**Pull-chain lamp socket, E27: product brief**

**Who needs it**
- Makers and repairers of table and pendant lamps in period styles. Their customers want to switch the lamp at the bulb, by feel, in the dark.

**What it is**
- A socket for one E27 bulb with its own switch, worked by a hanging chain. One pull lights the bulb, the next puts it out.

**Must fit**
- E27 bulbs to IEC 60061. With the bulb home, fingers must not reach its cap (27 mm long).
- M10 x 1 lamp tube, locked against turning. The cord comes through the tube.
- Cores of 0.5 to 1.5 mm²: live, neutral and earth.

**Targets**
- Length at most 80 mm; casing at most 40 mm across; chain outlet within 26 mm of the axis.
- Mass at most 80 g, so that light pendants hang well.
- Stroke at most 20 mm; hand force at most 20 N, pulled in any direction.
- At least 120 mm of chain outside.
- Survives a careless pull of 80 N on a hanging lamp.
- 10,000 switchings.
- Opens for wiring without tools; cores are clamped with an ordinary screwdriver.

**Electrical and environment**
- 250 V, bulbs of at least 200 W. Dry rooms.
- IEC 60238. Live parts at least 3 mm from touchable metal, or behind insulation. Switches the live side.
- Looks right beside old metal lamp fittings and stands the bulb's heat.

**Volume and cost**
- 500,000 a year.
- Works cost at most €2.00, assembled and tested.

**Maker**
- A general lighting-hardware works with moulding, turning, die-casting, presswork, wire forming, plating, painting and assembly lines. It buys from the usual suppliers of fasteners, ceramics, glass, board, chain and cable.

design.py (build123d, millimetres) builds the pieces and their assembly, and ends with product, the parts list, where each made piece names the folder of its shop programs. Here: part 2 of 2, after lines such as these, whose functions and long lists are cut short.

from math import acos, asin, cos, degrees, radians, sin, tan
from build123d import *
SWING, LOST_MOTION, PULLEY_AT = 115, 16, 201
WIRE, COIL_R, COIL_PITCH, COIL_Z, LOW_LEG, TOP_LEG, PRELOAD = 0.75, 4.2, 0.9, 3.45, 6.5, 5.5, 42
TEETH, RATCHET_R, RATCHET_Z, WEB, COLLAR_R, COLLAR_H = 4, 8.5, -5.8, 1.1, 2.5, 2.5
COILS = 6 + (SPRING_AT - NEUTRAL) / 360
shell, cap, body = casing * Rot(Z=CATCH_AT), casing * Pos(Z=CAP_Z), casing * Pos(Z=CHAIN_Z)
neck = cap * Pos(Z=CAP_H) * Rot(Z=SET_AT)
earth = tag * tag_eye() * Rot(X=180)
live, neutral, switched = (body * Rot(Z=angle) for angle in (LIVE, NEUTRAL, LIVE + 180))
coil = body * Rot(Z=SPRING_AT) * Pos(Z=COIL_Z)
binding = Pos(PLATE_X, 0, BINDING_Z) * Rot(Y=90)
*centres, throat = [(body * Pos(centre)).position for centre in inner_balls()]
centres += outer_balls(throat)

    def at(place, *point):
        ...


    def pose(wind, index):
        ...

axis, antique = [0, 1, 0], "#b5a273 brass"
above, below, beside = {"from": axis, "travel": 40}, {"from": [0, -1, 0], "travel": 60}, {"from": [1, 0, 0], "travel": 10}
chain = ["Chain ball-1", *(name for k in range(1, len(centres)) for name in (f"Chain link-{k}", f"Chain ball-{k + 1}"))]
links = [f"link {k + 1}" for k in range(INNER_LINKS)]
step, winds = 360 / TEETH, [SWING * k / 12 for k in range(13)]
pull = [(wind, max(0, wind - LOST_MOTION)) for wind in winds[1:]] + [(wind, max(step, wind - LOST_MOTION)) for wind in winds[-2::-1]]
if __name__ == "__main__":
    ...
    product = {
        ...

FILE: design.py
        "joints": [
            # The chain's end ball only lies in the pulley's groove
            {"name": "pull", "type": "hinge", "on": "frame", "moves": "chain end", "at": at(body, 0, 0, 0), "axis": axis, "range": [0, SWING], "limp": True},
            *[{"name": name, "type": "hinge", "on": before, "moves": name, "at": list(centre), "axis": axis, "range": [-65, 35], "limp": True}
              for name, before, centre in zip(links, ["chain end", *links], centres)],
            {"name": "wind", "type": "hinge", "on": "frame", "moves": "pulley", "at": at(body, 0, 0, 0), "axis": axis, "range": [0, SWING]},
            {"name": "index", "type": "hinge", "on": "frame", "moves": "ratchet", "at": at(body, 0, 0, RATCHET_Z), "axis": axis, "holds_by": ["Brush-1", "Ratchet-1"]},
        ],
        "stops": [{"joint": "wind", "at": end, "between": ["Pulley-1", "Upper block-1"]} for end in (0, SWING)],
        # The chain runs loosely through the bell's throat
        "loops": [{"between": ["frame", links[-1]], "type": "slot", "along": [1, 0, 0], "at": list(throat), "axis": axis}],
        "followers": [{"joint": "wind", "between": ["Pulley-1", "Chain ball-1"], "toward": -1}],
        "bends": [["Pawl-1", "Ratchet-1"], *([leaf, wheel] for leaf in ("Brush-1", "Brush-2") for wheel in ("Ratchet-1", "Bridge-1"))],
        "springs": [{"copy": "Return spring-1", "from": ["pulley", at(coil, COIL_R, LOW_LEG, 0)], "to": ["frame", at(neutral, COIL_R, -TOP_LEG, COIL_Z + COILS * COIL_PITCH)]}],
        "order": [
            # The switch is built in the upturned upper block. The spring's upper leg drops into its slot; the pulley, with the chain
            # hooked in, takes the lower leg round by the preload, and its lug is pushed home into the arc, which then holds it wound.
            {"put": ["Upper block-1"]},
            {"put": ["Post-1", "Return spring-1"], **below},
            {"group": "guide", "steps": [{"put": ["Guide bracket-1"]}, {"put": ["Bell-1"], **beside}]},
            {"group": "drive", "steps": [{"put": ["Pulley-1"]}, {"put": ["@guide"], **beside}, {"put": chain, "in_place": "threaded"}]},
            {"put": ["@drive"], **below},
            {"put": ["Pawl-1"], **below},
            {"group": "rotor", "steps": [{"put": ["Bridge-1"]}, {"put": ["Ratchet-1"], **above}]},
            {"put": ["@rotor"], **below},
            {"group": "base", "steps": [{"put": ["Lower block-1"]}, {"put": ["Live terminal-1", "Neutral terminal-1"], **above},
                                        {"put": ["Screw shell-1"], **below}, {"put": ["Long rivet-1", "Long rivet-2"], **above},
                                        {"put": ["Brush-1", "Brush-2"], **above}, {"put": ["Centre contact-1"], **below}, {"put": ["Rivet-1", "Rivet-2"], **above}]},
            {"put": ["@base"], **below},
            {"put": ["Body screw-1", "Body screw-2"], **above},
            {"put": ["Live screw-1"], "from": list((live * binding).z_axis.direction), "travel": 12},
            {"put": ["Neutral screw-1"], "from": list((neutral * binding).z_axis.direction), "travel": 12},
            # The cord's live, neutral and earth cores go under their screws before the cap is snapped on
            {"group": "liner", "steps": [{"put": ["Inner liner-1"]}, {"put": ["Mouth liner-1"], **above}, {"put": ["Body liner-1"], **above}]},
            {"put": ["@liner"], **below},
            {"put": ["Shell-1"], **below},
            {"group": "top", "steps": [{"put": ["Cap-1"]}, {"put": ["Cap liner-1"], **below}, {"put": ["Earth tag-1"], **below}, {"put": ["Neck-1"], **above},
                                       *({"put": [name], "path": [list(8 * earth.z_axis.direction), [0, -20, 0]]} for name in ("Lock washer-1", "Earth screw-1")),
                                       {"put": ["Set screw-1"], "from": list(neck.x_axis.direction), "travel": 15}]},
            {"put": ["@top"], **above},
        ],
        "show": [pose(wind, done + index) for done in (0, step) for wind, index in pull],
        "stands": False, "mounted": ["Neck-1"], "part_of": "lamp",
        # The load is a pull of 90 N on the chain, against the pulley's stop.
        "spec": {"volts": 250, "watts": 250, "ip": 20, "mates": [["Neck-1", "M10x1"]], "loads": [{"joint": "wind", "newton_metres": 0.72}]},
    }
